We make small crop sprayers and sell them by catalogue to growers and spraying contractors. They now ask for a six-rotor spraying drone for small and steep plots that a tractor can't reach.

1. It carries 10 L (10 kg) of spray and hovers fully loaded for 9 minutes.
2. It runs on the pack our customers already own: 44.4 V, 16 Ah, 154 x 200 x 72 mm, 4.2 kg, with a QS8 anti-spark socket. The pack is changed after every flight, so this must be quick.
3. Full thrust is at least 1.8 times the take-off weight.
4. With the battery in and the tank empty it weighs no more than 20 kg.
5. In flight it spans no more than 2.2 m over the blade tips. One person packs it without tools to 1.1 x 1.0 m on the floor and 0.8 m high, blades included.
6. The spray rate is adjustable from 1 to 2.5 L/min through standard 110 degree flat-fan tips, evenly over a strip 4 m wide.
7. The filling opening is at least 75 mm across. With the nose 15 degrees down, no more than 0.2 L stays in the tank.
8. It survives landing at 1 m/s with a full tank, and a 50 N sideways push at any motor.
9. It lives in crop chemicals, rain and dust, and is rinsed after use.
10. Arms, motors and landing parts can each be changed with hand tools.
11. We'll build 1,000 a year. We can't make carbon laminate, and the slides in our mould and casting tools draw only square to one another.

**Design reasoning**

## What the load asks of each rotor

I size at the limits: 20 kg plus 10 kg of spray is 30 kg, or 49 N per rotor in hover. The structure is sized for 100 N at each hub.

A 614 mm propeller gives an estimated 91 N at 6,200 rpm. Six rotors on a 675 mm radius stand 675 mm apart, so 61 mm is left between discs. The tips span 2 x (675 + 307) = 1,964 mm.

| Per rotor | Needed | Motor gives |
|---|---|---|
| Lasting torque | 1.2 N m at 4.6 kg lift; 1.3 at 5 kg | 1.4 N m |
| Peak torque | 2.45 N m | 2.7 N m |

The drive is direct. Two 10 x 22 x 6 mm bearings carry the shaft, their centres 21 mm apart. Torque goes from bell to hub through four screws, so the shaft carries only thrust and tilt.

## Choices that set the layout

| Choice | Taken | Rejected, and why |
|---|---|---|
| Fold direction | Down, about a level pin | Sideways: thrust doesn't hold the joint shut, and an arm left unlocked can swing in flight |
| Pin height | 11.5 mm below the tube's axis | Above it: thrust opens the joint, and the lock must hold about 1 kN |
| Arm tube | 30 x 1 mm | 25 x 1 mm: 15.7 mm of bend at 100 N instead of 8.9 |
| Battery | On the tank, slid out to the rear | Under the canopy: four screws to undo after every flight |
| Rear nozzles | Pointing inboard | Outward along their arms: a gap of 745 mm in the middle of the spray line |
| Legs | Tied by cross tubes | Untied: about 270 MPa in the leg, which is its yield |

## Arms that thrust holds shut

The worst arm leaves its clamp 107 mm from the centre. The moment there is 100 N x 568 mm = 57 N m, and 57,000 / 639 mm³ = 89 MPa, well within 7075-T6, which yields at about 500. Two extruded clamp halves grip each tube between the centre plates. Screws stop and key it, so no jig is needed to set the rotor's radius and axis.

At the fold, 100 N x 275 mm = 27.5 N m presses the faces together at the top, 28 mm above the pin. The 4 mm pin takes 27.5 / 0.028 = 1.0 kN in double shear, about 40 MPa. A threaded sleeve covers the joint and holds it against downward loads. Twelve turns by hand free it, and an O-ring keeps it from unwinding.

Folded, with the blades laid back along the arms, the machine covers about 975 x 880 mm.

A 50 N sideways push puts about 50 x 549 / 110 / cos 30° = 290 N into a brace between neighbouring arms. Four braces give every arm at least one.

The pod's clamp screws are set to 0.9 N m, but a hand key easily passes that. So the clamp is sized for screws tightened until they break, at about 5 mm² x 700 MPa = 3.5 kN each. The two pull 1 mm outside the middle of a 4 mm wall, over 38 mm of its length: 7,000 / (38 x 4) + 7,000 x 1 x 6 / (38 x 4²) = 115 MPa, and A380 yields at about 160. A 2.5 mm wall would come to about 380 MPa and crack, and a cracked clamp can loosen a rotor in flight. The thicker walls add about 0.1 kg in all.

## Landing

Hollow rubber soles under the four feet have 13 mm of stroke. From 1 m/s the mean deceleration is 1 / (2 x 0.013) = 38 m/s². Rubber stiffens as it closes, so I allow 9 g at the peak: 30 x 9.81 x 9 / 4 = 660 N per foot. Each foot stands 122 mm outboard of its leg's top. Untied, that is 81 N m in an 18 x 1.5 mm leg. The cross tubes cut this to about 660 N x 53 mm = 35 N m, where they meet the legs. Two 4.1 mm rivet holes on the bent sides there leave about 205 mm³ of the leg's 296: 35,000 / 205 = 170 MPa.

## Tank, spray line and battery

The tank floor falls at 38 degrees or more to a central well with the outlet. Nose down by 15 degrees, it still falls by over 20. The filler spout's floor is flatter, at 22 degrees, and keeps about 7. The neck is 83 mm clear, with a coarse thread. The tank holds an estimated 11.7 L to the brim, less about 0.7 L of air caught in its shoulders when it is filled standing level.

Four tips of 0.6 L/min at 3 bar give 2.4 L/min, so 2.5 L/min needs 3.3 bar. The pump's bypass opens at 4.5 bar. The nozzles stand 745 and 267.5 mm either side of the middle, which leaves gaps of 478, 535 and 478 mm.

At 1 L/min these tips would see only about 0.5 bar, where their fans may not open fully. Even wide-range fans need about 1 bar, which is 2.4 x √(1 / 3) = 1.4 L/min. Below that the operator changes to the four 110-01 tips in the kit, 0.4 L/min at 3 bar: 1 L/min then takes 3 x (1 / 1.6)² = 1.2 bar, but the finer drops drift further.

The battery lies between a front stop and a low rear lip under two straps. The operator pulls the plug, opens the straps, lifts the pack 10 mm and slides it out.

## Pieces, materials and processes

| Pieces | Material | Process, and what it asks of the shape |
|---|---|---|
| Centre plates, deck | 6061 sheet, 1.5 mm | Laser; flat, with clinch nuts for the plates' threads |
| Arm tubes | 7075 | Sawn, drilled in a jig |
| Root clamps | 6061 | Hollow extrusion, sawn; one section serves all 12 |
| Hinge halves; sleeve | 7075; 6061 | Turned, hinge halves also milled; tumbled or chamfered edges |
| Pod housing, cover | A380 | Die-cast; the arm's socket lies square to the draw, so one slide forms it |
| Bell, stator post; hub; shaft | 6061; 7075; 420 stainless | Turned; shaft hardened and ground |
| Blades, brace rings, skid elbows | PA6-GF30 | Injection-moulded, drafted |
| Canopy, side shell | ASA | Injection-moulded; side holes drilled |
| Legs, rails, skids, cross tubes | 6061 | Sawn, drilled |
| Top elbows, cross tees | A356 | Gravity die-cast round sand cores, because their sockets aren't square to one another |
| Nozzle stems | 6061 | Bent tube |
| Hangers, brackets, braces, pump plate; tray | 6061; 5052 | Laser-cut; tray bent |
| Tank; its bosses | HDPE | Rotomoulded; bosses turned and spin-welded |
| Filler cap | PP | Moulded; thread cut afterwards, since a straight draw can't release it |
| Collars, soles, pod gaskets | EPDM | Moulded, extruded, die-cut |

Bought: stators and magnet rings, speed controllers, bearings, pump, flow meter, valves, nozzles, electronics and fasteners.

## Cables and hoses through a joint that folds

Hover takes 3,700 W / 44.4 V = 83 A, through two 8 AWG leads to a distribution board. Each arm carries two 12 AWG wires and a signal lead inside its tubes. Two loose turns in the inner tube give 28 mm of slack, and folding takes 22. The cable way is a 20 x 16 mm oval, so an XT60 plug passes through. Hoses run under the arms in snap-on clips.

## Assembly and service

The tank is fitted out first, then rails, legs and skids are bolted to it. Shell and plates go on the hangers. Complete arms slide in, are keyed, clamped and plugged in. Electronics, nozzles, propellers, canopy and battery follow. An arm comes out after its clamp, key, braces and leads are released, and on spraying arms the hose. A pod comes off its tube by two clamp screws and a key screw, once its leads are unplugged in the centre body and, on a spraying arm, its hose is off; the leads are drawn out through the arm once the outer hinge half's bolt is out, since they pass it on both sides. Each leg with its tee is bolted at both ends; left and right are let down together, since the cross tube links them.

## Check against the brief

| Need | Verdict |
|---|---|
| 10 L | Met by estimate, 11 L standing level; fill to confirm |
| 9 minutes | 83 A x 0.15 h = 12.5 Ah of 16 at 4.6 kg per rotor, but about 14 Ah at 30 kg, past the 80% usually drawn from a lithium pack, so the empty mass must stay near 17.8 kg; to be tested |
| Battery pack | Fits: 154 x 200 mm in a bay of 184 x 202 mm; one plug and two straps, no tools, change still to be timed |
| Thrust 1.8 times | 546 N / 294 N = 1.86 at 30 kg; to be tested |
| 20 kg empty | Met by estimate: the budget is 15.7 kg, but my sum of the pieces is nearer 17.8 |
| Span 2.2 m | Met, 1.96 m |
| Packed size, no tools | Met, about 975 x 880 x 710 mm |
| 1 to 2.5 L/min, 4 m strip | Rate met with two sets of tips, changed at 1.4 L/min. Strip not shown: from 0.9 m up the fans reach 4 m, but thin out at the edges; flying height to be worked out, pattern to be tested with both sets |
| 75 mm opening | Met, 83 mm |
| 0.2 L left | Estimated under 0.1 L; to be tested |
| Landing at 1 m/s | Estimated 170 MPa at the legs' rivet holes, against a yield of about 270, and under 150 in rails and legs away from holes; the rails' bolt holes are to be worked out before release; to be tested |
| 50 N sideways | Tube at most 44 MPa and brace under 9 MPa; brace lugs, rings and fold to be tested |
| Chemicals, rain, dust, rinsing | Gasketed pods, potted controllers; the motors are open, and a coating for their windings and magnets must be specified; to be tested |
| Changed with hand tools | Met, but a motor with its pod housing (its plug doesn't pass the 11.5 mm lead hole), a rail with its hangers and elbows, a leg with its tee, and a foot with its sole are each changed as one part; pod clamps to be tested with their screws tightened until they break |
| 1,000 a year, shop limits | No carbon laminate, but one miss: the tank's pocket for the lead clip draws at 45 degrees to the others, and must move to a square wall |

Trade-offs that can't stay as they are:
- An arm let fall overruns its buffer by about 5 degrees, which brings a rear nozzle within an estimated 15 mm of the tank. It can crush fingers: a catch must hold each arm up after its sleeve is undone, be released only by the hand that carries the arm, and show red until the sleeve is shut, since the arm no longer drops to give an open one away.
- The battery plug is the only isolator. It is reached between the rear rotors, where a stray start would cut the operator: the speed controllers must stay locked until a separate enable signal comes from outside the blades' reach, and be locked again from there after landing, before the plug is pulled.

## Rotors and arms not yet safe to handle

The model below still lacks the enable signal and the arm catches, and both hold up its release. Still to be worked out for these two are how the enable signal outlasts a lost radio link in flight, and the catch's shape and spring.

design.py (build123d, millimetres) builds the pieces and their assembly, and ends with product, the parts list, where each made piece names the folder of its shop programs. Its other words: bodies: what moves as one, the first standing still; joins: how the copies of a body hold; joints: a tree, each at 0 in the pose drawn; stops: copies that meet at the end of a range; cables: drawn only; order: each copy with the way it comes from, and how far; show: about six seconds of the product at work; yearly: how many are made in a year; spec: the ratings, loads, sizes and flows of such a product; drives: what moves each axis; tools: tool points with their payload; balances: it walks, flies, swims or balances. Part 1 of 4:

FILE: design.py
"""Six-rotor spraying drone: folding arms, motor pods, tube undercarriage, tank and four nozzles."""
import math
from functools import cache

from build123d import *


# Layout. The filler cap is at the front, +y. Arm 1 points to +x, and the others follow anticlockwise.
ARMS = 6
ARM_Z = 610  # arm axis above the floor
ROTOR_R, FOLD_R, RING_R = 675, 400, 236
TUBE_D, TUBE_WALL = 30, 1
BOND = 0.1  # play of a bonded socket
CLEAR = {3: 3.4, 4: 4.5, 5: 5.5}
PITCH = {3: 0.5, 4: 0.7, 5: 0.8, 16: 1.5}
RIVET_D, RIVET_HOLE = 4, 4.1

# Canopy and side shell, heights from the arm axis. Corners of the right half: x, y, length of the rounding.
RIM = [(49, -217, 14), (132, -138, 12), (146, -98, 18), (123, -54, 14), (123, 54, 16), (148, 98, 11), (117, 122, 8), (54, 182, 8), (40, 218, 15)]
CREASE = [(47, -195, 12), (104, -133, 4), (101, -105, 10), (95, -55, 20), (80, 24, 18), (66, 62, 10), (55, 82, 9), (39, 104, 10), (20, 123, 12)]
SKIN, SKIN_DRAFT = 2, 3
SKIN_CORNER = 1.2  # inside the canopy, along its crease and shoulder
CANOPY_RIM, CANOPY_SHOULDER, CANOPY_TOP = 19, 38, 100
CROWN_Y, CROWN_R, BULGE = 15, 680, 0.12
SHELL_TOP, SHELL_FLOOR, SHELL_INSET, SHELL_EDGE = 34, -31, 4.5, 5
SHELL_ARM_HOLE = 34
BATTERY_HOLE, LEAD_HOLE, LEAD_Y = 38, 24, -105  # in the floor; the first lets the battery's plug through
ANTENNAS, ANTENNA_THREAD, ANTENNA_L, COAX_HOLE = [(x, -126) for x in (-104, 104)], 6, 70, 9  # under the body
SEAL_SQUEEZE, SHELL_FLOAT = 0.8, 0.6  # of the edge seal; room round each spacer for the shell to grow
WELL_Z, WELL_D = 26.5, 7  # canopy screws
COLLAR_W, COLLAR_H, COLLAR_T, COLLAR_SKEW = 50, 38, 10, 13.5

PLATE_T, PLATE_GAP, PLATE_INSET = 1.5, 38, 12
CLAMP_L, CLAMP_W, CLAMP_WALL, SPLIT = 42, 47, 1.6, 0.2  # root clamps
CLAMP_R = [65, 105, 105] * 2  # where each arm's tube begins
CLAMP_TAIL, CLAMP_STOP, CLAMP_KEY = 7, -2, 10  # from the tube's end: the clamp runs on, one screw stops the tube and one keys it
CLAMP_BOLT_Y = 19.5
CLAMP_BOLTS = [(x, s * CLAMP_BOLT_Y) for x in (4, CLAMP_L - 7) for s in (-1, 1)]
CLINCH, STANDOFF_HOLE = {3: (4.2, 6.3, 1.5), 4: (5.4, 7.9, 2)}, 4.2  # clinch nuts: hole, body, height
DECK_W, DECK_L, DECK_LIFT = 110, 160, 15
GNSS_Y, GNSS_LIFT = 132, 28  # the compass stands clear of the plates and the arms' leads
DECK_POSTS = [(x, y) for x in (-48, 48) for y in (-68, 68)]
BOARD_T, BOARD_LIFT = 2, 8  # distribution board
BOARD_HALF = [(14, -75), (42, -59), (42, 59), (14, 75)]
BOARD_POSTS = [(x, y) for x in (-35, 35) for y in (-30, 30)]
SOCKET_R = [42, 72, 72] * 2  # mouths of the arm sockets
VOLTS, BATTERY_PAD_X, SPUR_Y = 44.4, 7, 66
BATTERY_LEAD, PHASE_LEAD, SUMP_LEADS, BUNDLE_R = 6.5, 3.5, (3, 2.4, 2.4, 3, 3), 5  # across the insulation

# Fold, x along the arm from the hinge pin
PIN_D, PIN_L, PIN_DROP, KNUCKLE_R, LUG_W, LUG_PLAY = 4, 16, 11.5, 4, 7, 0.1
NOSE_D, CABLE_BORE, CABLE_WAY = 33, 16, 20  # the way is oval, and lets an XT60 plug through
FORK_END, FORK_SEAT, FORK_RIVET = -65, -31, -55
THREAD_D, THREAD_P, THREAD_FROM, THREAD_TO = 36, 2, -27, -9
SLEEVE_D, SLEEVE_FROM, SLEEVE_TO, SLEEVE_BORE, SLEEVE_TRAVEL = 42, -28, 15, 37, 24.3
TONGUE_D, TONGUE_SEAT, TONGUE_BOLT, TONGUE_END = 34, 24, 32, 62
GROOVE_D, GROOVE_X, GROOVE_W = 33.6, 9, 2.8  # for the O-ring 33.5 x 2
RELIEF_DEPTH, RELIEF_TOP, SLOT_FLOOR = 5.6, -5.5, -7.5  # the halves stay clear of each other to 100 degrees
FLARE_R, FLARE_UP = 9, 2.5  # the mouths of the cable way lead the cables back in as the fold shuts
FOLD_ANGLE = 90  # downward
# A heel under the tongue carries a buffer that meets the open sleeve 24.5 from the pin. An arm let fall (2.5 J) squeezes it 2.3 mm, with 2.5 kN
HEEL_T, HEEL_SEAT, HEEL_END, HEEL_PLAY, BUMPER_D, BUMPER_H, BUMPER_Z, BUMPER_STUD = 8, -16.2, 53, 0.1, 15, 8, -36, 10

# Braces between the arms
RING_W, RING_WALL, RING_EAR, RING_SCREW = 8, 2.5, 5.5, 21
LUG_T, BRACE_R, BRACE_OFF = 4, 222, 33
BRACE_W, BRACE_T, FLUTE_W, FLUTE_DEPTH, TEE_AT = 13, 4, 5, 1, 25

# Motor pod, x outward from the rotor shaft, z from the arm axis
POD_D, POD_NOSE, POD_NOSE_W, POD_NECK, POD_NECK_W = 72, 38, 44, -51, 37
POD_DECK, POD_RIM, POD_CEILING, POD_WALL, POD_DRAFT = 18, -20, 15, 2.6, 1.5
POD_EDGE = 0.5  # chamfer round the deck; it is cast, and outlasts the facing cut
POD_END, POD_SEAT, POD_CLAMP_D, POD_KEY, POD_KEY_TOP = -94, -48, 38, -66, 20.5
FIN_PITCH, FIN_SPANS = 7.5, (44, 39, 44, 39, 39, 39)
POD_LUG_L, POD_LUG_W, POD_LUG_Z, POD_SLIT = 9, 24, -23, 3  # a pair of ears for each clamp screw
POD_SCREW_M, POD_SCREWS, POD_SCREW_Z, POD_SPOT_D = 3, (-86, -72), -18, 6.5  # close under the tube, tightened to 0.9 N m
POD_RELIEF_X, POD_RELIEF_D = -57, 8  # the slit ends in a cast hole
COVER_SCREWS = [(x, s * y) for x, y in ((33.5, 17.5), (-22, 22)) for s in (1, -1)]
GASKET_T, COVER_T, STEM_SEAT, STEM_MOUTH, STEM_KEY = 1, 2, -29.5, -47, -39
COVER_BOSS_R, COVER_STOP_W = 4.2, 4.8
COVER_TOP = POD_RIM - GASKET_T

# Motor, a 6215 outrunner
MOTOR_D, STATOR_D, STATOR_Z, STATOR_H, STATOR_BORE = 70, 62, 27, 15, 30
BEARING_BORE, BEARING_D, BEARING_W, BEARING_SPLIT, BEARING_Z = 10, 22, 6, 13.8, (16, 37)  # 6900-2RS
PRELOAD_GAP = 0.8  # for the wave washer that preloads the bearings with about 35 N
PILOT_D, PILOT_DEPTH, LEDGE_D = 26, 2.1, 19  # the ledge under the pilot keeps the bearings in
POST_FLANGE, POST_SCREW_R, PHASE_R, PHASE_HOLE = 22.5, 19, 22.5, 11.5
CAN_BORE, CAN_FOOT, CAN_TOP, BELL_WEB, BELL_TOP = 67, 24, 45, 47, 52
BELL_BOSS_D, AIR_SLOT = 30, 2.5  # the cooling air leaves between bell and hub
HUB_D, HUB_TOP, HUB_POST_D, HUB_SCREW_R, HUB_SINK = 55, 58, 9, 11.5, 3
SHAFT_TOP = 54

# Propeller, 614 across. Blade sections: distance from the pivot, width, thickness, edge land, pitch angle, rise
PIVOT_R, PIVOT_D, ROOT_D, ROOT_T, WASHER_T, LINK_T, LINK_W = 20, 8, 20, 8, 1, 3, 18
BUSH_L, SPRING_GAP = 12, 1.2  # each blade turns on a bush that its bolt clamps; two disc springs, 1.8 high when free, press with 140 N for 0.15 N m of friction
BLADE = [(0, 18, 5.8, 5.4, 0, 0), (8, 18, 5.8, 5.4, 0, 0), (16, 18, 5.8, 5, 0, 0), (24, 23, 5.7, 3.4, 3, 0.2), (34, 29, 5.4, 1.4, 11, 1.2),
         (55, 31, 5, 0.9, 21.5, 4), (85, 30, 4.6, 0.8, 21.5, 5), (120, 28, 4.2, 0.8, 16.5, 5), (160, 24.5, 3.6, 0.8, 13, 5), (200, 21, 3, 0.8, 10.5, 5),
         (240, 17, 2.3, 0.8, 9, 5), (268, 14, 1.8, 0.8, 8, 5), (281, 12, 1.6, 0.8, 7.5, 5), (287, 8, 1.3, 0.8, 7.5, 5)]
AEROFOIL = [(0, 0), (0.07, 0.7), (0.26, 1), (0.62, 0.58), (1, 0)]  # share of the chord from the leading edge, share of the thickness
BLADE_LEAD = 2  # degrees by which the blades stand off straight
BLADE_Z = HUB_TOP + WASHER_T + ROOT_T / 2
LINK_Z = HUB_TOP + 2 * WASHER_T + ROOT_T + SPRING_GAP
HUB_POST_TOP = HUB_TOP + 6.5

# Undercarriage: each side is a trapezoid of rail, legs and skid
LEG_D, CROSS_D = 18, 14
LEG_WALL, RAIL_WALL, LIGHT_WALL, LEAD_IN = 1.5, 2, 1, 0.7  # light: skids, cross tubes and nozzle stems; the sockets' chamfers
RAIL_X, RAIL_Y, RAIL_Z = 150, 148, 552
SKID_X, SKID_Y = 272, 297
BOOT_D, BOOT_L, BOOT_FLAT, BOOT_WALL, BOOT_SEAT, BOOT_RIB, BOOT_SCREW, BOOT_BOSS_Z = 36, 103, 11, 2, 16, 34, 68, 12
BOOT_HEEL_D, BOOT_TAPER = 25, 50
BOOT_CORNER, BOOT_ROOT = 1.2, 0.6  # inside: where two walls meet, and at the roots of rib and boss
SOLE_W, SOLE_H, SOLE_L, SOLE_WALL, SOLE_AT = 24, 22, 48, 5.5, 76  # hollow rubber under each skid elbow, with 13 mm of stroke
ELBOW_D, ELBOW_SEAT, ELBOW_L, ELBOW_FIXINGS = 24, 9, (38, 46), (15, 36)  # rail, leg
CROSS_Z, TEE_D, TEE_W, BRANCH_D, BRANCH_L, BRANCH_SEAT, BRANCH_BOLTS = 262, 24, 24, 19, 42, 19, (26, 35)
LEG_CORE, CROSS_CORE = 16, 12
BUFFER_D, BUFFER_L, BUFFER_Y = 24, 24, 130
HANGER_Y, HANGER_T, HANGER_BOLTS, HANGER_EYE, HANGER_KEY = 95, 8, (94, 118), 26, 16
SPACER_D, SPACER_PILOT, SHELL_PLAY, SPACER_BORE = 12, 9, 0.3, 4.3
SPIGOT_D, SPIGOT_L, PLATE_POST_D = 6.1, 8, 8  # each spacer's spigot locates the lower plate and a post

# Tank, in the product's frame
TANK_X, TANK_FRONT, TANK_REAR, TANK_CORNER, TANK_WALL, TANK_EDGE = 136, 188, -192, 46, 3, 8
SUMP_Z, BILGE_Z, TANK_DECK, SHOULDER_Z, SHOULDER_X, SHOULDER_Y = 285, 398, 455, 494, 92, 112
SUMP_X, SUMP_Y, SUMP_CORNER = 60, 52, 12  # the floor falls to this well from all sides, at 38 degrees or more
BEAD_R, BEAD_DEPTH, BEAD_X, BEAD_END = 30, 4, 26, 100
CAP_Y, SPOUT_W, SPOUT_FOOT, SPOUT_Z = 253, 114, 402, 478
NECK_D, NECK_PITCH, NECK_H, NECK_BORE, NECK_TURNS = 98, 8, 26, 83, 1.5  # a coarse trapezoidal thread
RIDGE_H, RIDGE_W, RIDGE_ANGLE, RIDGE_TOP, THREAD_PLAY = 2.5, 2.2, 40, -4, 0.6  # its depth, crest, flanks, upper end under the rim, and play all round
CAP_D, CAP_FLUTES, CAP_SKIRT, CAP_WALL, CAP_SEAL, CAP_TURN, CAP_RELIEF, VENT_D = 120, 12, 23, 2.5, 2, 48, (-5.5, -1), 8
CAP_LINER = 3  # closed-cell foam, squeezed to CAP_SEAL by about 100 N
INSERT_D, INSERT_L, INSERT_FLANGE, POCKET_L = 8, 10, 2.5, 13
INSERT_CLEAR = 6  # holes for the M5 screws, with room for the moulding's scatter
BRACKET_Y, BRACKET_W, BRACKET_SCREWS = 67, 10, ((474, 12), (429, 4))  # each screw's height, and the bracket's depth there
TRAY_W, TRAY_L, TRAY_T, TRAY_Y = 172, 250, 1.5, -10
TRAY_LIP_W, TRAY_LIPS, TRAY_PLAY = 70, {1: 24, -1: 13}, 1  # heights of the front stop and the rear lip
TRAY_SCREWS = [(x, TRAY_Y + y) for x in (-60, 60) for y in (-114, 114)]
BATTERY, BATTERY_PAD, STRAP_Y, STRAP_W, STRAP_T = (154, 200, 72), 3, 55, 25, 1.5
PUMP_PLATE_HALF, PUMP_PLATE_T = [(-94, -22), (-48, -44), (48, -44), (106, -29)], 3
PUMP_PLATE_SCREWS = [(x, y) for x in (-42, 42) for y in (-35, 35)]
PUMP_X, PUMP_Y, PUMP_DROP, PUMP_PORT, PUMP_FEET = 66, -22, 32, 14, [(x, y) for x in (-33, 33) for y in (0, 44)]
METER_X, METER_Y, METER_EAR_R, METER_EAR_TURN = -76, 0, 19, 50
PORTS = [(0, 0), (-36, 0)]  # outlet, level switch
BOSS_D, BOSS_PILOT, BOSS_H, BOSS_THREAD, FITTING_L = 34, 22, 10, 16, 12
GLAND_D, GLAND_DEPTH = 20, 1.2  # for the O-ring 16 x 1.5
CLIP_Z, CLIP_OFF, CLIP_REACH, CLIP_T = 425, 12.5, 15, 3  # holds the leads at the right rear corner

# Nozzle stems: a drop under the rotor shaft, then level
STEM_Z, STEM_BEND, STEM_REACH, NOZZLE_AT, INLET_DROP = -105, 46, 88, 70, 22
STEM_TURN = {0: 0, 3: 0, 4: 120, 5: -120}  # by arm: the side ones point outboard, the rear ones inboard
HOSE_D, SUCTION_D, HOSE_Z, HOSE_CLIPS = 8, 12, -27, (305, 520)
JAW_FREE_BORE, JAW_D, JAW_DROP, JAW_TIP, JAW_W = 29, 34, 1.5, 9, 10  # a hose clip's jaws; their outside lies below the tube's centre
SWEEP_X, SWEEP_Y, SWEEP_Z = -20, 15, -75  # each hose sweeps down under its pod, a rear one on the side away from its nozzle

# Sizes that follow
TOP_NODE, FOOT_NODE = Vector(RAIL_X, RAIL_Y, RAIL_Z), Vector(SKID_X, SKID_Y, SOLE_H + BOOT_D / 2)
LEG_WAY = (TOP_NODE - FOOT_NODE).normalized()
LEG_SPAN = (TOP_NODE - FOOT_NODE).length
FOOT_ANGLE = LEG_WAY.get_angle(Vector(0, -1, 0))
BRANCH_ANGLE = LEG_WAY.get_angle(Vector(-1, 0, 0))
CROSS_AT = (CROSS_Z - FOOT_NODE.Z) / LEG_WAY.Z
CROSS_NODE = FOOT_NODE + LEG_WAY * CROSS_AT
BRACE_SPAN = 2 * math.hypot(BRACE_R, BRACE_OFF) * math.sin(math.pi / ARMS - math.atan2(BRACE_OFF, BRACE_R))
LUG_SPAN = math.hypot(RING_R - BRACE_R, BRACE_OFF - RING_SCREW)
BLADE_SWING = 180 - math.degrees(math.asin((BLADE[0][1] + HUB_POST_D) / 2 / PIVOT_R))
TRAY_Z, NECK_Z = TANK_DECK + INSERT_FLANGE, SPOUT_Z + NECK_H
PUMP_Z = SUMP_Z - INSERT_FLANGE - PUMP_PLATE_T
X, Y, Z, ORIGIN = Vector(1, 0, 0), Vector(0, 1, 0), Vector(0, 0, 1), Vector(0, 0, 0)
ON_FLOOR, FROM_TOP = (Align.CENTER, Align.CENTER, Align.MIN), (Align.CENTER, Align.CENTER, Align.MAX)


def polar(r, angle, z=0):
    return Vector(r * math.cos(math.radians(angle)), r * math.sin(math.radians(angle)), z)


def rod(a, b, d, end_d=None):
    """A cylinder, or a cone, from a to b."""
    a, b = Vector(a), Vector(b)
    if end_d is None:
        return Solid.make_cylinder(d / 2, (b - a).length, Plane(a, z_dir=b - a))
    return Solid.make_cone(d / 2, end_d / 2, (b - a).length, Plane(a, z_dir=b - a))


def half_section(profile, axis="Z"):
    """The face of a turned piece, from (radius, length) points."""
    return Face(Wire.make_polygon([(r, 0, s) if axis == "Z" else (s, 0, r) for r, s in profile]))


def hole(at, along, d, depth, **more):
    """A drilled hole, depth to the end of its full diameter."""
    return {"at": Vector(at), "along": Vector(along).normalized(), "d": d, "depth": depth, **more}


def tapped(at, along, size, depth):
    """A tapped hole, drilled three pitches deeper than its thread."""
    return hole(at, along, size - PITCH[size], depth + 3 * PITCH[size], tap=size, tap_depth=depth)


def socket(at, along, tube_d, depth):
    """A drilled seat for a tube, with a lead-in."""
    return hole(at, along, tube_d + BOND, depth, countersink=tube_d + BOND + 2 * LEAD_IN)


def drills(holes):
    """What the drills, reamers and taps take away."""
    out = []
    for h in holes:
        r, depth = h.get("ream", h["d"]) / 2, h["depth"]
        mouth = [(h["tap"] / 2, -1), (h["tap"] / 2, h["tap_depth"]), (r, h["tap_depth"])] if "tap" in h else [(r, -1)]
        if "countersink" in h:
            mouth = [(h["countersink"] / 2 + 1, -1), (r, h["countersink"] / 2 - r)]
        point = 0 if h.get("flat") else r * math.tan(math.radians(31))
        out.append(Plane(h["at"], z_dir=h["along"]) * Solid.revolve(half_section([(0, -1), *mouth, (r, depth), (0, depth + point)]), 360, Axis.Z))
    return out


def both_halves(half):
    return [*half, *[(-x, *rest) for x, *rest in reversed(half)]]


def inset(corners, by):
    """The corners of an anticlockwise outline, moved inward."""
    out = []
    for before, (x, y, run), after in zip(corners[-1:] + corners, corners, corners[1:] + corners[:1]):
        a, b = Vector(x - before[0], y - before[1]).normalized(), Vector(after[0] - x, after[1] - y).normalized()
        step = Z.cross(a + b) * (by / (1 + a.dot(b)))
        out.append((x + step.X, y + step.Y, max(run - by * a.cross(b).Z / (1 + a.dot(b)), 3)))
    return out


def outline(corners, z=0, arcs=False):
    """A face with rounded corners: flowing ones for the canopy, true arcs for the side shell and the plates."""
    points = [Vector(x, y, z) for x, y, _ in corners]
    bends, edges = [], []
    for a, p, b, corner in zip(points[-1:] + points, points, points[1:] + points[:1], corners):
        run = min(corner[2], 0.45 * (a - p).length, 0.45 * (b - p).length)
        bends.append((p + (a - p).normalized() * run, p, p + (b - p).normalized() * run))
    for (a, p, b), following in zip(bends, bends[1:] + bends[:1]):
        edges += [Edge.make_tangent_arc(a, p - a, b) if arcs else Edge.make_bezier(a, p, b), Edge.make_line(b, following[0])]
    return Face(Wire(edges))


# ---------------------------------------------------------------- centre body

SKIN_SLOPE = math.tan(math.radians(SKIN_DRAFT))


def skirt_inset(z):
    return (z - CANOPY_RIM) * SKIN_SLOPE


def shell_inset(z):
    return SHELL_INSET + (SHELL_TOP - z) * SKIN_SLOPE


def wall_point(angle, by, z):
    """Where the ray from the centre meets the rim's straight, moved in by so much; and the straight's outward normal."""
    corners, ray = [Vector(x, y) for x, y, _ in inset(both_halves(RIM), by)], polar(1, angle)
    a, b = next((a, b) for a, b in zip(corners, corners[1:] + corners[:1]) if a.cross(ray).Z > 0 and ray.cross(b).Z > 0)
    normal = (b - a).cross(Z).normalized()
    return ray * (a.dot(normal) / ray.dot(normal)) + Z * z, normal


def canopy_form(wall=0, below=0):
    """The canopy as a solid, or with wall the room inside it: a skirt, bulging flanks and an arched roof."""
    def drawn_in(z):
        rise = (z - CANOPY_SHOULDER) / (CANOPY_TOP - CANOPY_SHOULDER)
        return (1 - BULGE) * rise + BULGE * rise ** 2

    def roof(y):
        return CANOPY_TOP - CROWN_R + math.sqrt(CROWN_R ** 2 - (y - CROWN_Y) ** 2)

    def section(z):
        shares = [drawn_in(z) / drawn_in(roof(y)) for _, y, _ in crease]
        return [(s[0] + (c[0] - s[0]) * k, s[1] + (c[1] - s[1]) * k, s[2] + (c[2] - s[2]) * min(k, 1)) for s, c, k in zip(shoulder, crease, shares)]

    shoulder, crease = inset(both_halves(RIM), skirt_inset(CANOPY_SHOULDER)), both_halves(CREASE)
    knee_z = CANOPY_SHOULDER - 0.4 * wall
    knee = outline(inset(shoulder, wall), knee_z)
    heights = ((CANOPY_SHOULDER + CANOPY_TOP) / 2, CANOPY_TOP + 1)
    with BuildPart() as form:
        loft([knee, *[outline(inset(section(z), 0.7 * wall), z - 0.8 * wall) for z in heights]])
        add(rod((-200, CROWN_Y, CANOPY_TOP - CROWN_R), (200, CROWN_Y, CANOPY_TOP - CROWN_R), 2 * (CROWN_R - wall)).rotate(
            Axis((0, CROWN_Y, CANOPY_TOP - CROWN_R), X), 180), mode=Mode.INTERSECT)
        fillet(form.faces().filter_by(GeomType.CYLINDER).edges(), SKIN_CORNER if wall else SKIN)
        loft([outline(inset(both_halves(RIM), wall + skirt_inset(CANOPY_RIM - below)), CANOPY_RIM - below), knee], ruled=True)
        if wall:
            fillet(form.edges().filter_by_position(Axis.Z, knee_z - 0.1, knee_z + 0.1), SKIN_CORNER)
    return form.part


CANOPY_SEATS = [(at, (normal + Z * SKIN_SLOPE).normalized()) for at, normal in (wall_point(angle, skirt_inset(WELL_Z), WELL_Z) for angle in range(0, 360, 90))]
CANOPY_HOLES = [hole(at, -normal, CLEAR[3], 4) for at, normal in CANOPY_SEATS]
WELL_DEPTH = shell_inset(WELL_Z) - skirt_inset(WELL_Z)
WELL_SEATS = [(at - normal * WELL_DEPTH, normal) for at, normal in CANOPY_SEATS]


def canopy_moulding():
    return canopy_form() - canopy_form(SKIN, below=1)


def make_canopy():
    with BuildPart() as canopy:
        add(canopy_moulding())
        add(drills(CANOPY_HOLES), mode=Mode.SUBTRACT)
    return canopy.part


def shell_form(wall=0, above=0):
    """The side shell as a solid, or with wall the room inside it."""
    floor, top = SHELL_FLOOR + wall, SHELL_TOP + above
    with BuildPart() as form:
        loft([outline(inset(both_halves(RIM), shell_inset(z) + wall), z, arcs=True) for z in (floor, top)], ruled=True)
        fillet(form.faces().sort_by(Axis.Z)[0].edges(), SHELL_EDGE - wall)
    return form.part


HANGER_SPOTS = [(sx * x, sy * HANGER_Y) for sx in (1, -1) for sy in (1, -1) for x in HANGER_BOLTS]
COLLAR_SEATS = [wall_point(60 * k, shell_inset(0), 0) for k in range(ARMS)]
SHELL_HOLES = [*[hole(at + at.normalized() * 7, -at, SHELL_ARM_HOLE, 16) for at, _ in COLLAR_SEATS], *[hole(at, -normal, WELL_D, 4) for at, normal in WELL_SEATS]]


def shell_moulding():
    with BuildPart() as shell:
        add(shell_form())
        add(shell_form(SKIN, above=1), mode=Mode.SUBTRACT)
        with BuildSketch(Plane.XY.offset(SHELL_FLOOR)):
            with Locations(*HANGER_SPOTS):
                Circle(SPACER_PILOT / 2 + SHELL_FLOAT)
            Circle(BATTERY_HOLE / 2)
            with Locations((0, LEAD_Y)):
                Circle(LEAD_HOLE / 2)
            with Locations(*ANTENNAS):
                Circle(ANTENNA_THREAD / 2 + 0.25)
        extrude(amount=SKIN, mode=Mode.SUBTRACT)
    return shell.part


def make_side_shell():
    with BuildPart() as shell:
        add(shell_moulding())
        add(drills(SHELL_HOLES), mode=Mode.SUBTRACT)
    return shell.part


def make_edge_seal():
    """Sponge strip on the shell's rim, squeezed by the canopy's skirt"""
    rim, foot = both_halves(RIM), SHELL_TOP - 2.5
    with BuildPart() as seal:
        extrude(outline(inset(rim, skirt_inset(SHELL_TOP) + SKIN - SEAL_SQUEEZE), foot, arcs=True), 3.5, dir=Z)
        extrude(outline(inset(rim, SHELL_INSET), foot, arcs=True), 2.5, dir=Z, mode=Mode.SUBTRACT)
        extrude(outline(inset(rim, SHELL_INSET + SKIN + 0.5), foot, arcs=True), 3.5, dir=Z, mode=Mode.SUBTRACT)
    return seal.part


def collar(skew):
    """Rubber collar round an arm, along z; its flange lies on a wall that is skew to the arm."""
    wall = Plane.XY.rotated((0, skew, 0))
    with BuildPart() as part:
        with BuildSketch(Plane.XY.offset(-10)):
            RectangleRounded(COLLAR_W, COLLAR_H, 14)
        extrude(amount=30)
        split(bisect_by=wall, keep=Keep.TOP)
        split(bisect_by=wall.offset(COLLAR_T), keep=Keep.BOTTOM)
        add(split(rod(-Z * 12, Z * 8, SHELL_ARM_HOLE), wall.offset(-SKIN - 1), Keep.TOP, Mode.PRIVATE))
        Cylinder(0.98 * TUBE_D / 2, 60, mode=Mode.SUBTRACT)
    return part.part


def make_side_collar():
    return collar(0)


def make_corner_collar():
    return collar(COLLAR_SKEW)


CLAMP_SPOTS = [(Rot(0, 0, 60 * k) * Pos(CLAMP_R[k] + x, y)).position for k in range(ARMS) for x, y in CLAMP_BOLTS]
STOP_SPOTS, KEY_SPOTS = [[polar(r + x, 60 * k) for k, r in enumerate(CLAMP_R)] for x in (CLAMP_STOP, CLAMP_KEY)]


def plate_blank():
    """Outline, and the windows and holes which both centre plates have."""
    with BuildSketch() as blank:
        add(outline(inset(both_halves(RIM), PLATE_INSET), arcs=True))
        with Locations((0, 182), (0, -182)):
            RectangleRounded(50, 28, 10, mode=Mode.SUBTRACT)
        with Locations(*[Rot(0, 0, 60 * k) * Pos(r + 26, 0) for k, r in enumerate(CLAMP_R)]):  # under the clamps
            RectangleRounded(18, 22, 8, mode=Mode.SUBTRACT)
        for spots, d in ((STOP_SPOTS + KEY_SPOTS, CLEAR[4]), (ANTENNAS, COAX_HOLE)):
            with Locations(*spots):
                Circle(d / 2, mode=Mode.SUBTRACT)
    return blank.sketch


def make_lower_plate():
    with BuildPart() as plate:
        with BuildSketch():
            add(plate_blank())
            Circle(BATTERY_HOLE / 2 + 2, mode=Mode.SUBTRACT)
            with Locations((0, LEAD_Y)):
                Circle(LEAD_HOLE / 2 + 2, mode=Mode.SUBTRACT)
            with Locations((0, 143), (0, -143)):
                RectangleRounded(72, 32, 12, mode=Mode.SUBTRACT)
            with GridLocations(2 * 84, 2 * 52, 2, 2):
                RectangleRounded(36, 38, 10, mode=Mode.SUBTRACT)
            with Locations((0, 55), (0, -55)):
                RectangleRounded(54, 52, 10, mode=Mode.SUBTRACT)
            for spots, d in ((CLAMP_SPOTS, CLINCH[4][0]), (HANGER_SPOTS, SPIGOT_D + 0.4), (BOARD_POSTS, STANDOFF_HOLE)):
                with Locations(*spots):
                    Circle(d / 2, mode=Mode.SUBTRACT)
        extrude(amount=PLATE_T)
    return plate.part


def make_upper_plate():
    with BuildSketch() as hatch:  # access to the plugs
        Rectangle(108, 108)
        Rectangle(56, 204)
        fillet(hatch.vertices(), 12)
    with BuildPart() as plate:
        with BuildSketch():
            add(plate_blank())
            add(hatch.sketch, mode=Mode.SUBTRACT)
            for spots, d in ((CLAMP_SPOTS, CLEAR[4]), (DECK_POSTS, CLINCH[3][0]), (HANGER_SPOTS, CLEAR[4])):
                with Locations(*spots):
                    Circle(d / 2, mode=Mode.SUBTRACT)
        extrude(amount=PLATE_T)
    return plate.part


def make_deck():
    with BuildPart() as deck:
        with BuildSketch():
            RectangleRounded(DECK_W, DECK_L, 8)
            with Locations(*DECK_POSTS):
                Circle(CLEAR[3] / 2, mode=Mode.SUBTRACT)
            with GridLocations(86, 0, 2, 1):  # cable ways
                RectangleRounded(14, 112, 6, mode=Mode.SUBTRACT)
            RectangleRounded(30, 48, 8, mode=Mode.SUBTRACT)
            with GridLocations(0, 120, 1, 2):
                RectangleRounded(38, 18, 6, mode=Mode.SUBTRACT)
        extrude(amount=PLATE_T)
    return deck.part


def clamp_section():
    """Hollow extrusion: the tube's cradle inside a box, whose top bears on the plate. Each bolt runs between two walls."""
    high = PLATE_GAP / 2 - SPLIT
    with BuildSketch() as voids:
        with Locations((0, SPLIT + high / 2)):
            Rectangle(CLAMP_W - 2 * CLAMP_WALL, high - 2 * CLAMP_WALL)
        Circle(TUBE_D / 2 + CLAMP_WALL, mode=Mode.SUBTRACT)
        Rectangle(12, PLATE_GAP, mode=Mode.SUBTRACT)
        with GridLocations(4 * CLAMP_BOLT_Y - CLAMP_W + CLAMP_WALL, 0, 2, 1):
            Rectangle(CLAMP_WALL, PLATE_GAP, mode=Mode.SUBTRACT)
        fillet(voids.vertices(), 0.8)
    with BuildSketch() as section:
        with Locations((0, SPLIT + high / 2)):
            RectangleRounded(CLAMP_W, high, 1)
        Circle(TUBE_D / 2, mode=Mode.SUBTRACT)
        add(voids.sketch, mode=Mode.SUBTRACT)
    return section.sketch


CLAMP_HOLES = [*[hole((x, y, PLATE_GAP / 2), -Z, CLEAR[4], PLATE_GAP / 2) for x, y in CLAMP_BOLTS],
               *[tapped((x, 0, PLATE_GAP / 2), -Z, 4, (PLATE_GAP - TUBE_D) / 2 + 1.5) for x in (CLAMP_STOP, CLAMP_KEY)]]


def make_root_clamp():
    with BuildPart() as clamp:
        extrude(Plane.YZ.offset(-CLAMP_TAIL) * clamp_section(), CLAMP_TAIL + CLAMP_L, dir=X)
        add(drills(CLAMP_HOLES), mode=Mode.SUBTRACT)
    return clamp.part


SOCKET_PINS = [[polar(r - 10, 60 * k) + polar(s * 3.6, 60 * k + 90) for s in (-1, 1)] for k, r in enumerate(SOCKET_R)]  # XT60: minus, plus


def make_distribution_board():
    with BuildPart() as board:
        with BuildSketch():
            Polygon(*both_halves(BOARD_HALF), align=None)
            with Locations(*BOARD_POSTS):
                Circle(1.6, mode=Mode.SUBTRACT)
            with GridLocations(2 * BATTERY_PAD_X, 0, 2, 1):
                Circle(2.2, mode=Mode.SUBTRACT)
            with Locations(*[pin for pins in SOCKET_PINS for pin in pins]):
                Circle(1.35, mode=Mode.SUBTRACT)
            with GridLocations(5, 2 * SPUR_Y, 2, 2):  # XT30
                Circle(0.9, mode=Mode.SUBTRACT)
        extrude(amount=BOARD_T)
    return board.part


# ---------------------------------------------------------------- tubes, each along x from 0

def leg_plane(sx, sy):
    """A leg's frame: x up the leg from its foot, z in the plane of its side and away from the other leg."""
    way, foot = Vector(sx * LEG_WAY.X, sy * LEG_WAY.Y, LEG_WAY.Z), Vector(sx * SKID_X, sy * SKID_Y, FOOT_NODE.Z)
    return Plane(foot, x_dir=way, z_dir=Y * sy - way * (way.Y * sy))


def tee_plane(sx, sy):
    """A cross tee's frame: x up the leg, y toward the cross tube."""
    leg = leg_plane(sx, sy)
    return Plane(leg.origin + leg.x_dir * CROSS_AT, x_dir=leg.x_dir, z_dir=leg.x_dir.cross(X * -sx))


def wall_hole(x, d, size=RIVET_HOLE, side=Z):
    return hole(X * x + side * (d / 2), -side, size, 3)


def cross_hole(x, side=Z, size=CLEAR[4], d=LEG_D):
    return hole(X * x + side * (d / 2), -side, size, d + 1)


def inner_tube(start):
    return TUBE_D, TUBE_WALL, FOLD_R + FORK_SEAT - start, [wall_hole(CLAMP_KEY, TUBE_D), wall_hole(FOLD_R + FORK_RIVET - start, TUBE_D)]


OUTER_FROM, RAIL_HALF, SKID_HALF, CROSS_HALF = FOLD_R + TONGUE_SEAT, RAIL_Y - ELBOW_SEAT, SKID_Y - BOOT_SEAT, CROSS_NODE.X - BRANCH_SEAT
FRAME_LEAN = math.degrees(math.atan2(SKID_X - RAIL_X, RAIL_Z - FOOT_NODE.Z))
TEE_TURN = leg_plane(1, 1).z_dir.get_angle(-tee_plane(1, 1).y_dir)
# diameter, wall, length, holes
TUBES = {
    "side": inner_tube(CLAMP_R[0]),
    "corner": inner_tube(CLAMP_R[1]),
    "outer": (TUBE_D, TUBE_WALL, ROTOR_R + POD_SEAT - OUTER_FROM,
              [cross_hole(TONGUE_BOLT - TONGUE_SEAT, size=RIVET_HOLE, d=TUBE_D), wall_hole(ROTOR_R + POD_KEY - OUTER_FROM, TUBE_D)]),
    "skid": (LEG_D, LIGHT_WALL, 2 * SKID_HALF, [cross_hole(SKID_HALF + s * (SKID_Y - BOOT_SCREW)) for s in (1, -1)]),
    "rail": (LEG_D, RAIL_WALL, 2 * RAIL_HALF, [h for s in (1, -1) for h in (
        cross_hole(RAIL_HALF + s * BRACKET_Y), wall_hole(RAIL_HALF + s * HANGER_Y, LEG_D, side=-Z),
        wall_hole(RAIL_HALF + s * (RAIL_Y - ELBOW_FIXINGS[0]), LEG_D, side=Z.rotate(Axis.X, FRAME_LEAN)))]),
    "leg": (LEG_D, LEG_WALL, LEG_SPAN - BOOT_SEAT - ELBOW_SEAT, [
        cross_hole(BOOT_SCREW - BOOT_SEAT, Y), cross_hole(LEG_SPAN - ELBOW_FIXINGS[1] - BOOT_SEAT),
        *[wall_hole(CROSS_AT - BOOT_SEAT, LEG_D, side=Z.rotate(Axis.X, s * TEE_TURN)) for s in (1, -1)]]),  # one for each hand
    "cross": (CROSS_D, LIGHT_WALL, 2 * CROSS_HALF, [cross_hole(CROSS_HALF + s * (CROSS_NODE.X - at), Y, CLEAR[3], CROSS_D) for s in (1, -1) for at in BRANCH_BOLTS]),
    "buffer": (BUFFER_D, (BUFFER_D - LEG_D) / 2 + 0.2, BUFFER_L, []),
}


def tube(kind):
    d, wall, length, holes = TUBES[kind]
    with BuildPart() as part:
        with BuildSketch(Plane.YZ):
            Circle(d / 2)
            Circle(d / 2 - wall, mode=Mode.SUBTRACT)
        extrude(amount=length)
        if holes:
            add(drills(holes), mode=Mode.SUBTRACT)
    return part.part


def make_side_tube():
    return tube("side")


def make_corner_tube():
    return tube("corner")


def make_outer_tube():
    return tube("outer")


def make_skid():
    return tube("skid")


def make_rail():
    return tube("rail")


def make_leg():
    return tube("leg")


def make_cross_tube():
    return tube("cross")


def make_skid_buffer():
    return tube("buffer")


# ---------------------------------------------------------------- fold

SOCKET, NOSE = (TUBE_D + BOND) / 2, NOSE_D / 2
FORK_OUTSIDE = [(NOSE - 0.4, FORK_END), (NOSE, FORK_END + 0.4), (NOSE, THREAD_FROM), (THREAD_D / 2, THREAD_FROM + 1.5),
                (THREAD_D / 2, THREAD_TO - 1.5), (NOSE, THREAD_TO), (NOSE, KNUCKLE_R)]
FORK_INSIDE = [(SOCKET + 0.4, FORK_END), (SOCKET, FORK_END + 0.4), (SOCKET, FORK_SEAT), (14.25, FORK_SEAT), (14.25, -13), (12.5, -11), (CABLE_BORE / 2, -9.36), (CABLE_BORE / 2, KNUCKLE_R)]
LAND = SLEEVE_BORE / 2 - 0.04
TONGUE_OUTSIDE = [(NOSE, -KNUCKLE_R), (NOSE, 6.5), (LAND - 0.8, 6.5), (LAND, 8), (LAND, SLEEVE_TO), (19.5, SLEEVE_TO), (19.5, SLEEVE_TO + 3),
                  (TONGUE_D / 2, SLEEVE_TO + 7), (TONGUE_D / 2, 46), (18.5, 53), (18.5, 56), (16.5, TONGUE_END)]
TONGUE_INSIDE = [(CABLE_BORE / 2, -KNUCKLE_R), (CABLE_BORE / 2, 7.36), (12.5, 9), (14.25, 11), (14.25, TONGUE_SEAT), (SOCKET, TONGUE_SEAT), (SOCKET, TONGUE_END - 0.4), (SOCKET + 0.4, TONGUE_END)]
SLEEVE_OUTSIDE = [(SLEEVE_D / 2 - 0.5, SLEEVE_FROM), (SLEEVE_D / 2, SLEEVE_FROM + 0.5), (SLEEVE_D / 2, 8), (19.8, SLEEVE_TO)]
SLEEVE_INSIDE = [(THREAD_D / 2, SLEEVE_FROM), (THREAD_D / 2, 2), (SLEEVE_BORE / 2, 2), (SLEEVE_BORE / 2, SLEEVE_TO - 1), (SLEEVE_BORE / 2 + 0.4, SLEEVE_TO)]
HEEL_FACE = SLEEVE_D / 2 - PIN_DROP + BUMPER_H
# The pin is a slip fit, so that it puts no lasting strain on the lugs. It is bonded in the fork, and in flight the sleeve covers both its ends.
FORK_HOLES = [hole((FORK_RIVET, 0, NOSE), -Z, RIVET_HOLE, 3), hole((0, -PIN_L / 2, -PIN_DROP), Y, PIN_D - 0.2, PIN_L + 2, ream=PIN_D + 0.03)]
TONGUE_HOLES = [hole((TONGUE_BOLT, 0, TONGUE_D / 2), -Z, RIVET_HOLE, TONGUE_D + 1), hole((0, -LUG_W / 2, -PIN_DROP), Y, PIN_D - 0.2, LUG_W + 2, ream=PIN_D + 0.04)]


def beyond_knuckle(way):
    """All that lies past the hinge's face, but for the round knuckle."""
    with BuildSketch(Plane.XZ) as waste:
        with Locations((way * KNUCKLE_R, 0)):
            Rectangle(2 * KNUCKLE_R, 2 * NOSE_D)
        with Locations((0, -PIN_DROP)):
            Circle(KNUCKLE_R, mode=Mode.SUBTRACT)
    return waste.sketch


def cable_way(way):
    """Oval, and flared toward the top of the hinge's face; way points from that face into the metal."""
    with BuildPart() as oval:
        with BuildSketch(Plane.YZ):
            SlotOverall(CABLE_WAY, CABLE_BORE)
        extrude(amount=12, both=True)
        for x, r in ((-way * 0.5, FLARE_R + 0.5), (way * 4, FLARE_R - 4)):
            with BuildSketch(Plane.YZ.offset(x)):
                with Locations((0, FLARE_UP)):
                    SlotCenterToCenter(CABLE_WAY - CABLE_BORE, 2 * r)
        loft(ruled=True)
    return oval.part


def make_hinge_fork():
    with BuildPart() as fork:
        revolve(half_section(FORK_OUTSIDE + FORK_INSIDE[::-1], "X"), Axis.X)
        extrude(beyond_knuckle(1), NOSE_D, both=True, mode=Mode.SUBTRACT)
        with BuildSketch(Plane.YZ.offset(SLOT_FLOOR)):
            with Locations((0, -PIN_DROP)):
                Rectangle(LUG_W + 2 * LUG_PLAY, 16)
        extrude(amount=12, mode=Mode.SUBTRACT)
        with BuildSketch(Plane.YZ.offset(-KNUCKLE_R - 1)):
            with Locations(*[(s * (PIN_L / 2 + 6), KNUCKLE_R - PIN_DROP - 6) for s in (1, -1)]):  # flats for the pin's ends
                RectangleRounded(12, 12, 2)
        extrude(amount=12, mode=Mode.SUBTRACT)
        add([cable_way(-1), *drills(FORK_HOLES)], mode=Mode.SUBTRACT)
    return fork.part


def make_hinge_tongue():
    with BuildPart() as tongue:
        revolve(half_section(TONGUE_OUTSIDE + TONGUE_INSIDE[::-1], "X"), Axis.X)
        revolve(half_section([(GROOVE_D / 2, GROOVE_X), (20, GROOVE_X), (20, GROOVE_X + GROOVE_W), (GROOVE_D / 2, GROOVE_X + GROOVE_W)], "X"), Axis.X, mode=Mode.SUBTRACT)
        extrude(beyond_knuckle(-1), NOSE_D, both=True, mode=Mode.SUBTRACT)
        with BuildSketch(Plane.YZ.offset(RELIEF_DEPTH)):  # room for the fork's lugs
            with Locations(*[(s * (LUG_W / 2 + 8), RELIEF_TOP - 8) for s in (1, -1)]):
                RectangleRounded(16, 16, 2)
        extrude(amount=-12, mode=Mode.SUBTRACT)
        with Locations((HEEL_FACE, 0, HEEL_SEAT)):  # seat of the heel, between two shoulders
            Box(HEEL_END - HEEL_FACE, TONGUE_D, 5, align=(Align.MIN, Align.CENTER, Align.MAX), mode=Mode.SUBTRACT)
        add([cable_way(1), *drills(TONGUE_HOLES)], mode=Mode.SUBTRACT)
    return tongue.part


HEEL_HOLES = [tapped((TONGUE_BOLT, HEEL_SEAT, HEEL_T / 2), -Y, 4, 8.5), tapped((HEEL_FACE, BUMPER_Z, HEEL_T / 2), X, 4, BUMPER_STUD + 1.5)]


def heel_plan():
    """In the fold's frame, with y up."""
    foot, end = BUMPER_Z - BUMPER_D / 2, HEEL_END - HEEL_PLAY
    with BuildSketch() as plan:
        Polygon((HEEL_FACE, HEEL_SEAT), (HEEL_FACE, foot), (TONGUE_BOLT, foot), (end, HEEL_SEAT - 4), (end, HEEL_SEAT), align=None)
        fillet(plan.vertices(), 0.8)
    return plan.sketch


def make_fold_heel():
    with BuildPart() as heel:
        extrude(heel_plan(), HEEL_T, dir=Z)
        add(drills(HEEL_HOLES), mode=Mode.SUBTRACT)
    return heel.part


def make_lock_sleeve():
    with BuildPart() as sleeve:
        revolve(half_section(SLEEVE_OUTSIDE + SLEEVE_INSIDE[::-1], "X"), Axis.X)
    return sleeve.part


# ---------------------------------------------------------------- braces

def make_ring_half():
    with BuildPart() as ring:
        with BuildSketch(Plane.XY.offset(SPLIT)):
            SlotCenterToCenter(2 * RING_SCREW + 1, RING_W, rotation=90)
        extrude(amount=TUBE_D / 2 + RING_WALL, taper=1.5)
        with BuildSketch(Plane.YZ):
            Circle(TUBE_D / 2 + RING_WALL)
            Rectangle(4 * RING_SCREW, 2 * RING_EAR)
            Circle(TUBE_D / 2, mode=Mode.SUBTRACT)
        extrude(amount=RING_W, both=True, mode=Mode.INTERSECT)
        with GridLocations(0, 2 * RING_SCREW, 1, 2):
            Hole(CLEAR[3] / 2)
    return ring.part


LUG_HOLES = [tapped((0, 0, LUG_T), -Z, 3, LUG_T + 1), tapped((LUG_SPAN, 0, LUG_T), -Z, 4, LUG_T + 1.5)]


def make_brace_lug():
    with BuildPart() as lug:
        with BuildSketch() as plan:
            Polygon((-4, -3), (8, -9), (LUG_SPAN + 7, -6), (LUG_SPAN + 7, 6), (8, 9), (-4, 3), align=None)
            fillet(plan.vertices(), 4)
        extrude(amount=LUG_T)
        add(drills(LUG_HOLES), mode=Mode.SUBTRACT)
    return lug.part


FLUTE_SPAN = BRACE_SPAN - 2 * BRACE_W


def make_brace():
    with BuildPart() as brace:
        with BuildSketch():
            SlotCenterToCenter(BRACE_SPAN, BRACE_W)
        extrude(amount=BRACE_T)
        with BuildSketch(Plane.XY.offset(BRACE_T)):
            SlotCenterToCenter(FLUTE_SPAN, FLUTE_W)
        extrude(amount=-FLUTE_DEPTH, mode=Mode.SUBTRACT)
        with GridLocations(BRACE_SPAN, 0, 2, 1):
            Hole(CLEAR[4] / 2)
        with GridLocations(2 * TEE_AT, 0, 2, 1):  # M3 for a hose tee
            Hole(1.5)
    return brace.part


# ---------------------------------------------------------------- pod

def screw_slots(width):
    """From each of the cover's screws out past the pod's edge."""
    with BuildSketch() as slots:
        with Locations(*[Pos(x, y) * Rot(0, 0, math.degrees(math.atan2(y, x))) for x, y in COVER_SCREWS]):
            SlotCenterPoint((6, 0), (0, 0), width)
    return slots.sketch


def pod_plan(by=0, boss_r=0):
    """The pod's outline moved in by so much; with boss_r it leaves the bosses of the cover's screws standing."""
    with BuildSketch() as plan:
        Circle(POD_D / 2 - by)
        Polygon((0, -POD_NOSE_W / 2 + by), (POD_NOSE - by, -POD_NOSE_W / 2 + by), (POD_NOSE - by, POD_NOSE_W / 2 - by), (0, POD_NOSE_W / 2 - by), align=None)
        neck = POD_NECK + by + (3 if boss_r else 0)
        Polygon((neck, -POD_NECK_W / 2 + by), (0, -POD_NECK_W / 2 + by), (0, POD_NECK_W / 2 - by), (neck, POD_NECK_W / 2 - by), align=None)
        fillet(plan.vertices().group_by(Axis.X)[1], 16 + by)
        fillet([*plan.vertices().group_by(Axis.X)[0], *plan.vertices().group_by(Axis.X)[-1]], 3)
        if boss_r:
            add(screw_slots(2 * boss_r), mode=Mode.SUBTRACT)
    return plan.sketch.face()


def drafted(face, height, angle):
    """The face raised or sunk by height, its sides leaning in."""
    with BuildPart() as part:
        extrude(face, abs(height), dir=Z * math.copysign(1, height))
        draft([f for f in part.faces() if abs(f.normal_at().Z) < 0.01], Plane(face.center(), z_dir=Z * math.copysign(1, height)), angle)
    return part.part


def pod_room():
    with BuildPart() as room:
        add(drafted(Pos(0, 0, POD_RIM - 0.5) * pod_plan(POD_WALL, COVER_BOSS_R), POD_CEILING - POD_RIM + 0.5, POD_DRAFT))
        fillet(room.faces().sort_by(Axis.Z)[-1].edges(), 0.8)
    return room.part


def pod_core():
    """The slide that forms the tube's socket and the way for the cables."""
    return Solid.revolve(half_section([(0, POD_END), (15.7, POD_END), (14.7, POD_END + 1), (13.6, POD_SEAT), (12, POD_SEAT), (11.7, -38), (0, -38)], "X"), 360, Axis.X)

@cache
def pod_casting(stock=0):
    with BuildPart() as pod:
        add(drafted(pod_plan(), POD_DECK + stock, POD_DRAFT))
        chamfer(pod.faces().sort_by(Axis.Z)[-1].edges(), POD_EDGE + stock)
        add(drafted(pod_plan(), POD_RIM, POD_DRAFT))
        add(rod(X * POD_END, X * (POD_NECK + 2), POD_CLAMP_D, POD_CLAMP_D + 0.6).rotate(Axis.X, 180))
        for k, span in enumerate(FIN_SPANS):
            with BuildSketch(mode=Mode.PRIVATE) as fin:
                with Locations((POD_END + 2.5 + k * FIN_PITCH, 0)):
                    Rectangle(2.6, span)
            add([drafted(fin.sketch.face(), way * 8, 3) for way in (1, -1)])
        with BuildSketch(Plane.XY.offset(-12), mode=Mode.PRIVATE) as lugs:
            with Locations(*[(x, 0) for x in POD_SCREWS]):
                RectangleRounded(POD_LUG_L, POD_LUG_W, 1)
        add([drafted(face, POD_LUG_Z + 12, POD_DRAFT) for face in lugs.sketch.faces()])
        add(rod((POD_KEY, 0, 12), (POD_KEY, 0, POD_KEY_TOP), 10, 9))  # seat of the key screw
        with BuildSketch(Plane.XY.offset(POD_LUG_Z), mode=Mode.PRIVATE) as slit:
            with Locations((POD_END, 0)):
                SlotOverall(76, POD_SLIT + 0.6)
            with Locations((POD_RELIEF_X, 0)):
                Circle(POD_RELIEF_D / 2)
        add(drafted(slit.sketch.face(), 14, 2), mode=Mode.SUBTRACT)
        add([pod_room(), pod_core()], mode=Mode.SUBTRACT)
    return pod.part


POST_SPOTS = [polar(POST_SCREW_R, 45 + 90 * k) for k in range(4)]
POD_SPOT_FACE = POD_LUG_W / 2 - 0.8
POD_HOLES = [*[tapped((x, y, POD_RIM), Z, 3, 7) for x, y in COVER_SCREWS], tapped((POD_KEY, 0, POD_KEY_TOP), -Z, 4, 7.5),
             *[hole((x, -POD_SPOT_FACE, POD_SCREW_Z), Y, CLEAR[POD_SCREW_M], POD_SPOT_FACE - 0.5) for x in POD_SCREWS],
             *[tapped((x, 0, POD_SCREW_Z), Y, POD_SCREW_M, POD_LUG_W / 2 + 1.5) for x in POD_SCREWS]]


def make_pod_housing():
    with BuildPart() as pod:
        add(pod_casting())
        add(rod(X * POD_END, X * POD_SEAT, TUBE_D + 0.04), mode=Mode.SUBTRACT)
        with Locations((0, 0, POD_DECK)):
            CounterBoreHole(LEDGE_D / 2, PILOT_D / 2, PILOT_DEPTH, 6)
            with Locations(*POST_SPOTS):
                Hole(CLEAR[3] / 2, 6)
            with Locations((PHASE_R, 0)):
                Hole(PHASE_HOLE / 2, 6)
        add([rod((x, -POD_LUG_W, POD_SCREW_Z), (x, -POD_SPOT_FACE, POD_SCREW_Z), POD_SPOT_D) for x in POD_SCREWS], mode=Mode.SUBTRACT)
        add(drills(POD_HOLES), mode=Mode.SUBTRACT)
    return pod.part


COVER_INSET = -POD_RIM * math.tan(math.radians(POD_DRAFT))


def make_pod_gasket():
    with BuildPart() as gasket:
        with BuildSketch():
            add(pod_plan(COVER_INSET))
            add(pod_plan(COVER_INSET + 3.5, COVER_BOSS_R + 1.2), mode=Mode.SUBTRACT)
            add(screw_slots(COVER_STOP_W + 0.2), mode=Mode.SUBTRACT)  # it passes inside the screws and their stops
        extrude(amount=1.2 * GASKET_T)
    return gasket.part


def cover_casting():
    """Carries the speed controller on its inner face and cools it by fins; the socket takes a nozzle stem."""
    under = COVER_TOP - COVER_T
    with BuildPart() as cover:
        add(drafted(Pos(0, 0, COVER_TOP) * pod_plan(COVER_INSET), -COVER_T, 3))
        add(rod(Z * under, Z * STEM_MOUTH, 24, 22.6))
        with BuildSketch(Plane.XY.offset(under), mode=Mode.PRIVATE) as pad:  # for the stem's screw
            with Locations((-11, 0)):
                RectangleRounded(7, 10, 1.5)
        add(drafted(pad.sketch.face(), STEM_KEY - 5 - under, POD_DRAFT))
        with BuildSketch(Plane.XY.offset(under), mode=Mode.PRIVATE) as fins:
            with PolarLocations(21, 6):
                SlotOverall(22, 2.4)
        add([drafted(fin, -7, 3) for fin in fins.sketch.faces()])
        fillet(cover.faces().filter_by(Plane.XY).group_by(Axis.Z)[-2][0].inner_wires().edges(), 0.8)
        with BuildSketch(Plane.XY.offset(COVER_TOP)):  # stops under the screws set the gasket's squeeze
            add(screw_slots(COVER_STOP_W))
            add(pod_plan(COVER_INSET), mode=Mode.INTERSECT)
        extrude(amount=GASKET_T)
        add(rod(Z * STEM_MOUTH, Z * under, 17.6, 16.2), mode=Mode.SUBTRACT)
        with Locations(*COVER_SCREWS):
            Hole(CLEAR[3] / 2)
    return cover.part


STEM_KEY_FACE = 13.2
COVER_HOLES = [hole(Z * STEM_MOUTH, Z, LEG_D + BOND, STEM_SEAT - STEM_MOUTH), tapped((-STEM_KEY_FACE, 0, STEM_KEY), X, 4, 6)]


def make_pod_cover():
    with BuildPart() as cover:
        add(cover_casting())
        add(rod((-16, 0, STEM_KEY), (-STEM_KEY_FACE, 0, STEM_KEY), 8), mode=Mode.SUBTRACT)
        add(drills(COVER_HOLES), mode=Mode.SUBTRACT)
    return cover.part


# ---------------------------------------------------------------- motor and propeller

BEARING_TOP = BEARING_Z[1] + BEARING_W
POST_TOP = BEARING_TOP + 1.5
POST_OUTSIDE = [(PILOT_D / 2 - 0.42, BEARING_Z[0]), (PILOT_D / 2 - 0.02, BEARING_Z[0] + 0.4), (PILOT_D / 2 - 0.02, POD_DECK), (30, POD_DECK), (30, POD_DECK + 2),
                (24, POD_DECK + 2), (23, POST_FLANGE), (16.5, POST_FLANGE), (16.5, STATOR_Z), (STATOR_BORE / 2 - 0.02, STATOR_Z),
                (STATOR_BORE / 2 - 0.02, POST_TOP - 0.5), (STATOR_BORE / 2 - 0.52, POST_TOP)]
BEARING_SEAT = BEARING_D / 2 - 0.004  # K7
POST_INSIDE = [(BEARING_SEAT + 0.4, BEARING_Z[0]), (BEARING_SEAT, BEARING_Z[0] + 0.4), (BEARING_SEAT, BEARING_TOP), (9.5, BEARING_TOP), (9.5, POST_TOP)]
POST_HOLES = [*[tapped(at + Z * POD_DECK, Z, 3, POST_FLANGE - POD_DECK + 1) for at in POST_SPOTS], hole((PHASE_R, 0, POD_DECK), Z, PHASE_HOLE, 6)]
RACE_SPACER_L = BEARING_Z[1] - BEARING_Z[0] - BEARING_W
RACE_SPACER_OUTSIDE, RACE_SPACER_INSIDE = [(10.65, 0), (10.95, 0.3), (10.95, RACE_SPACER_L - 0.3), (10.65, RACE_SPACER_L)], [(9.5, 0), (9.5, RACE_SPACER_L)]
SPIGOT = CAN_BORE / 2 - 0.02
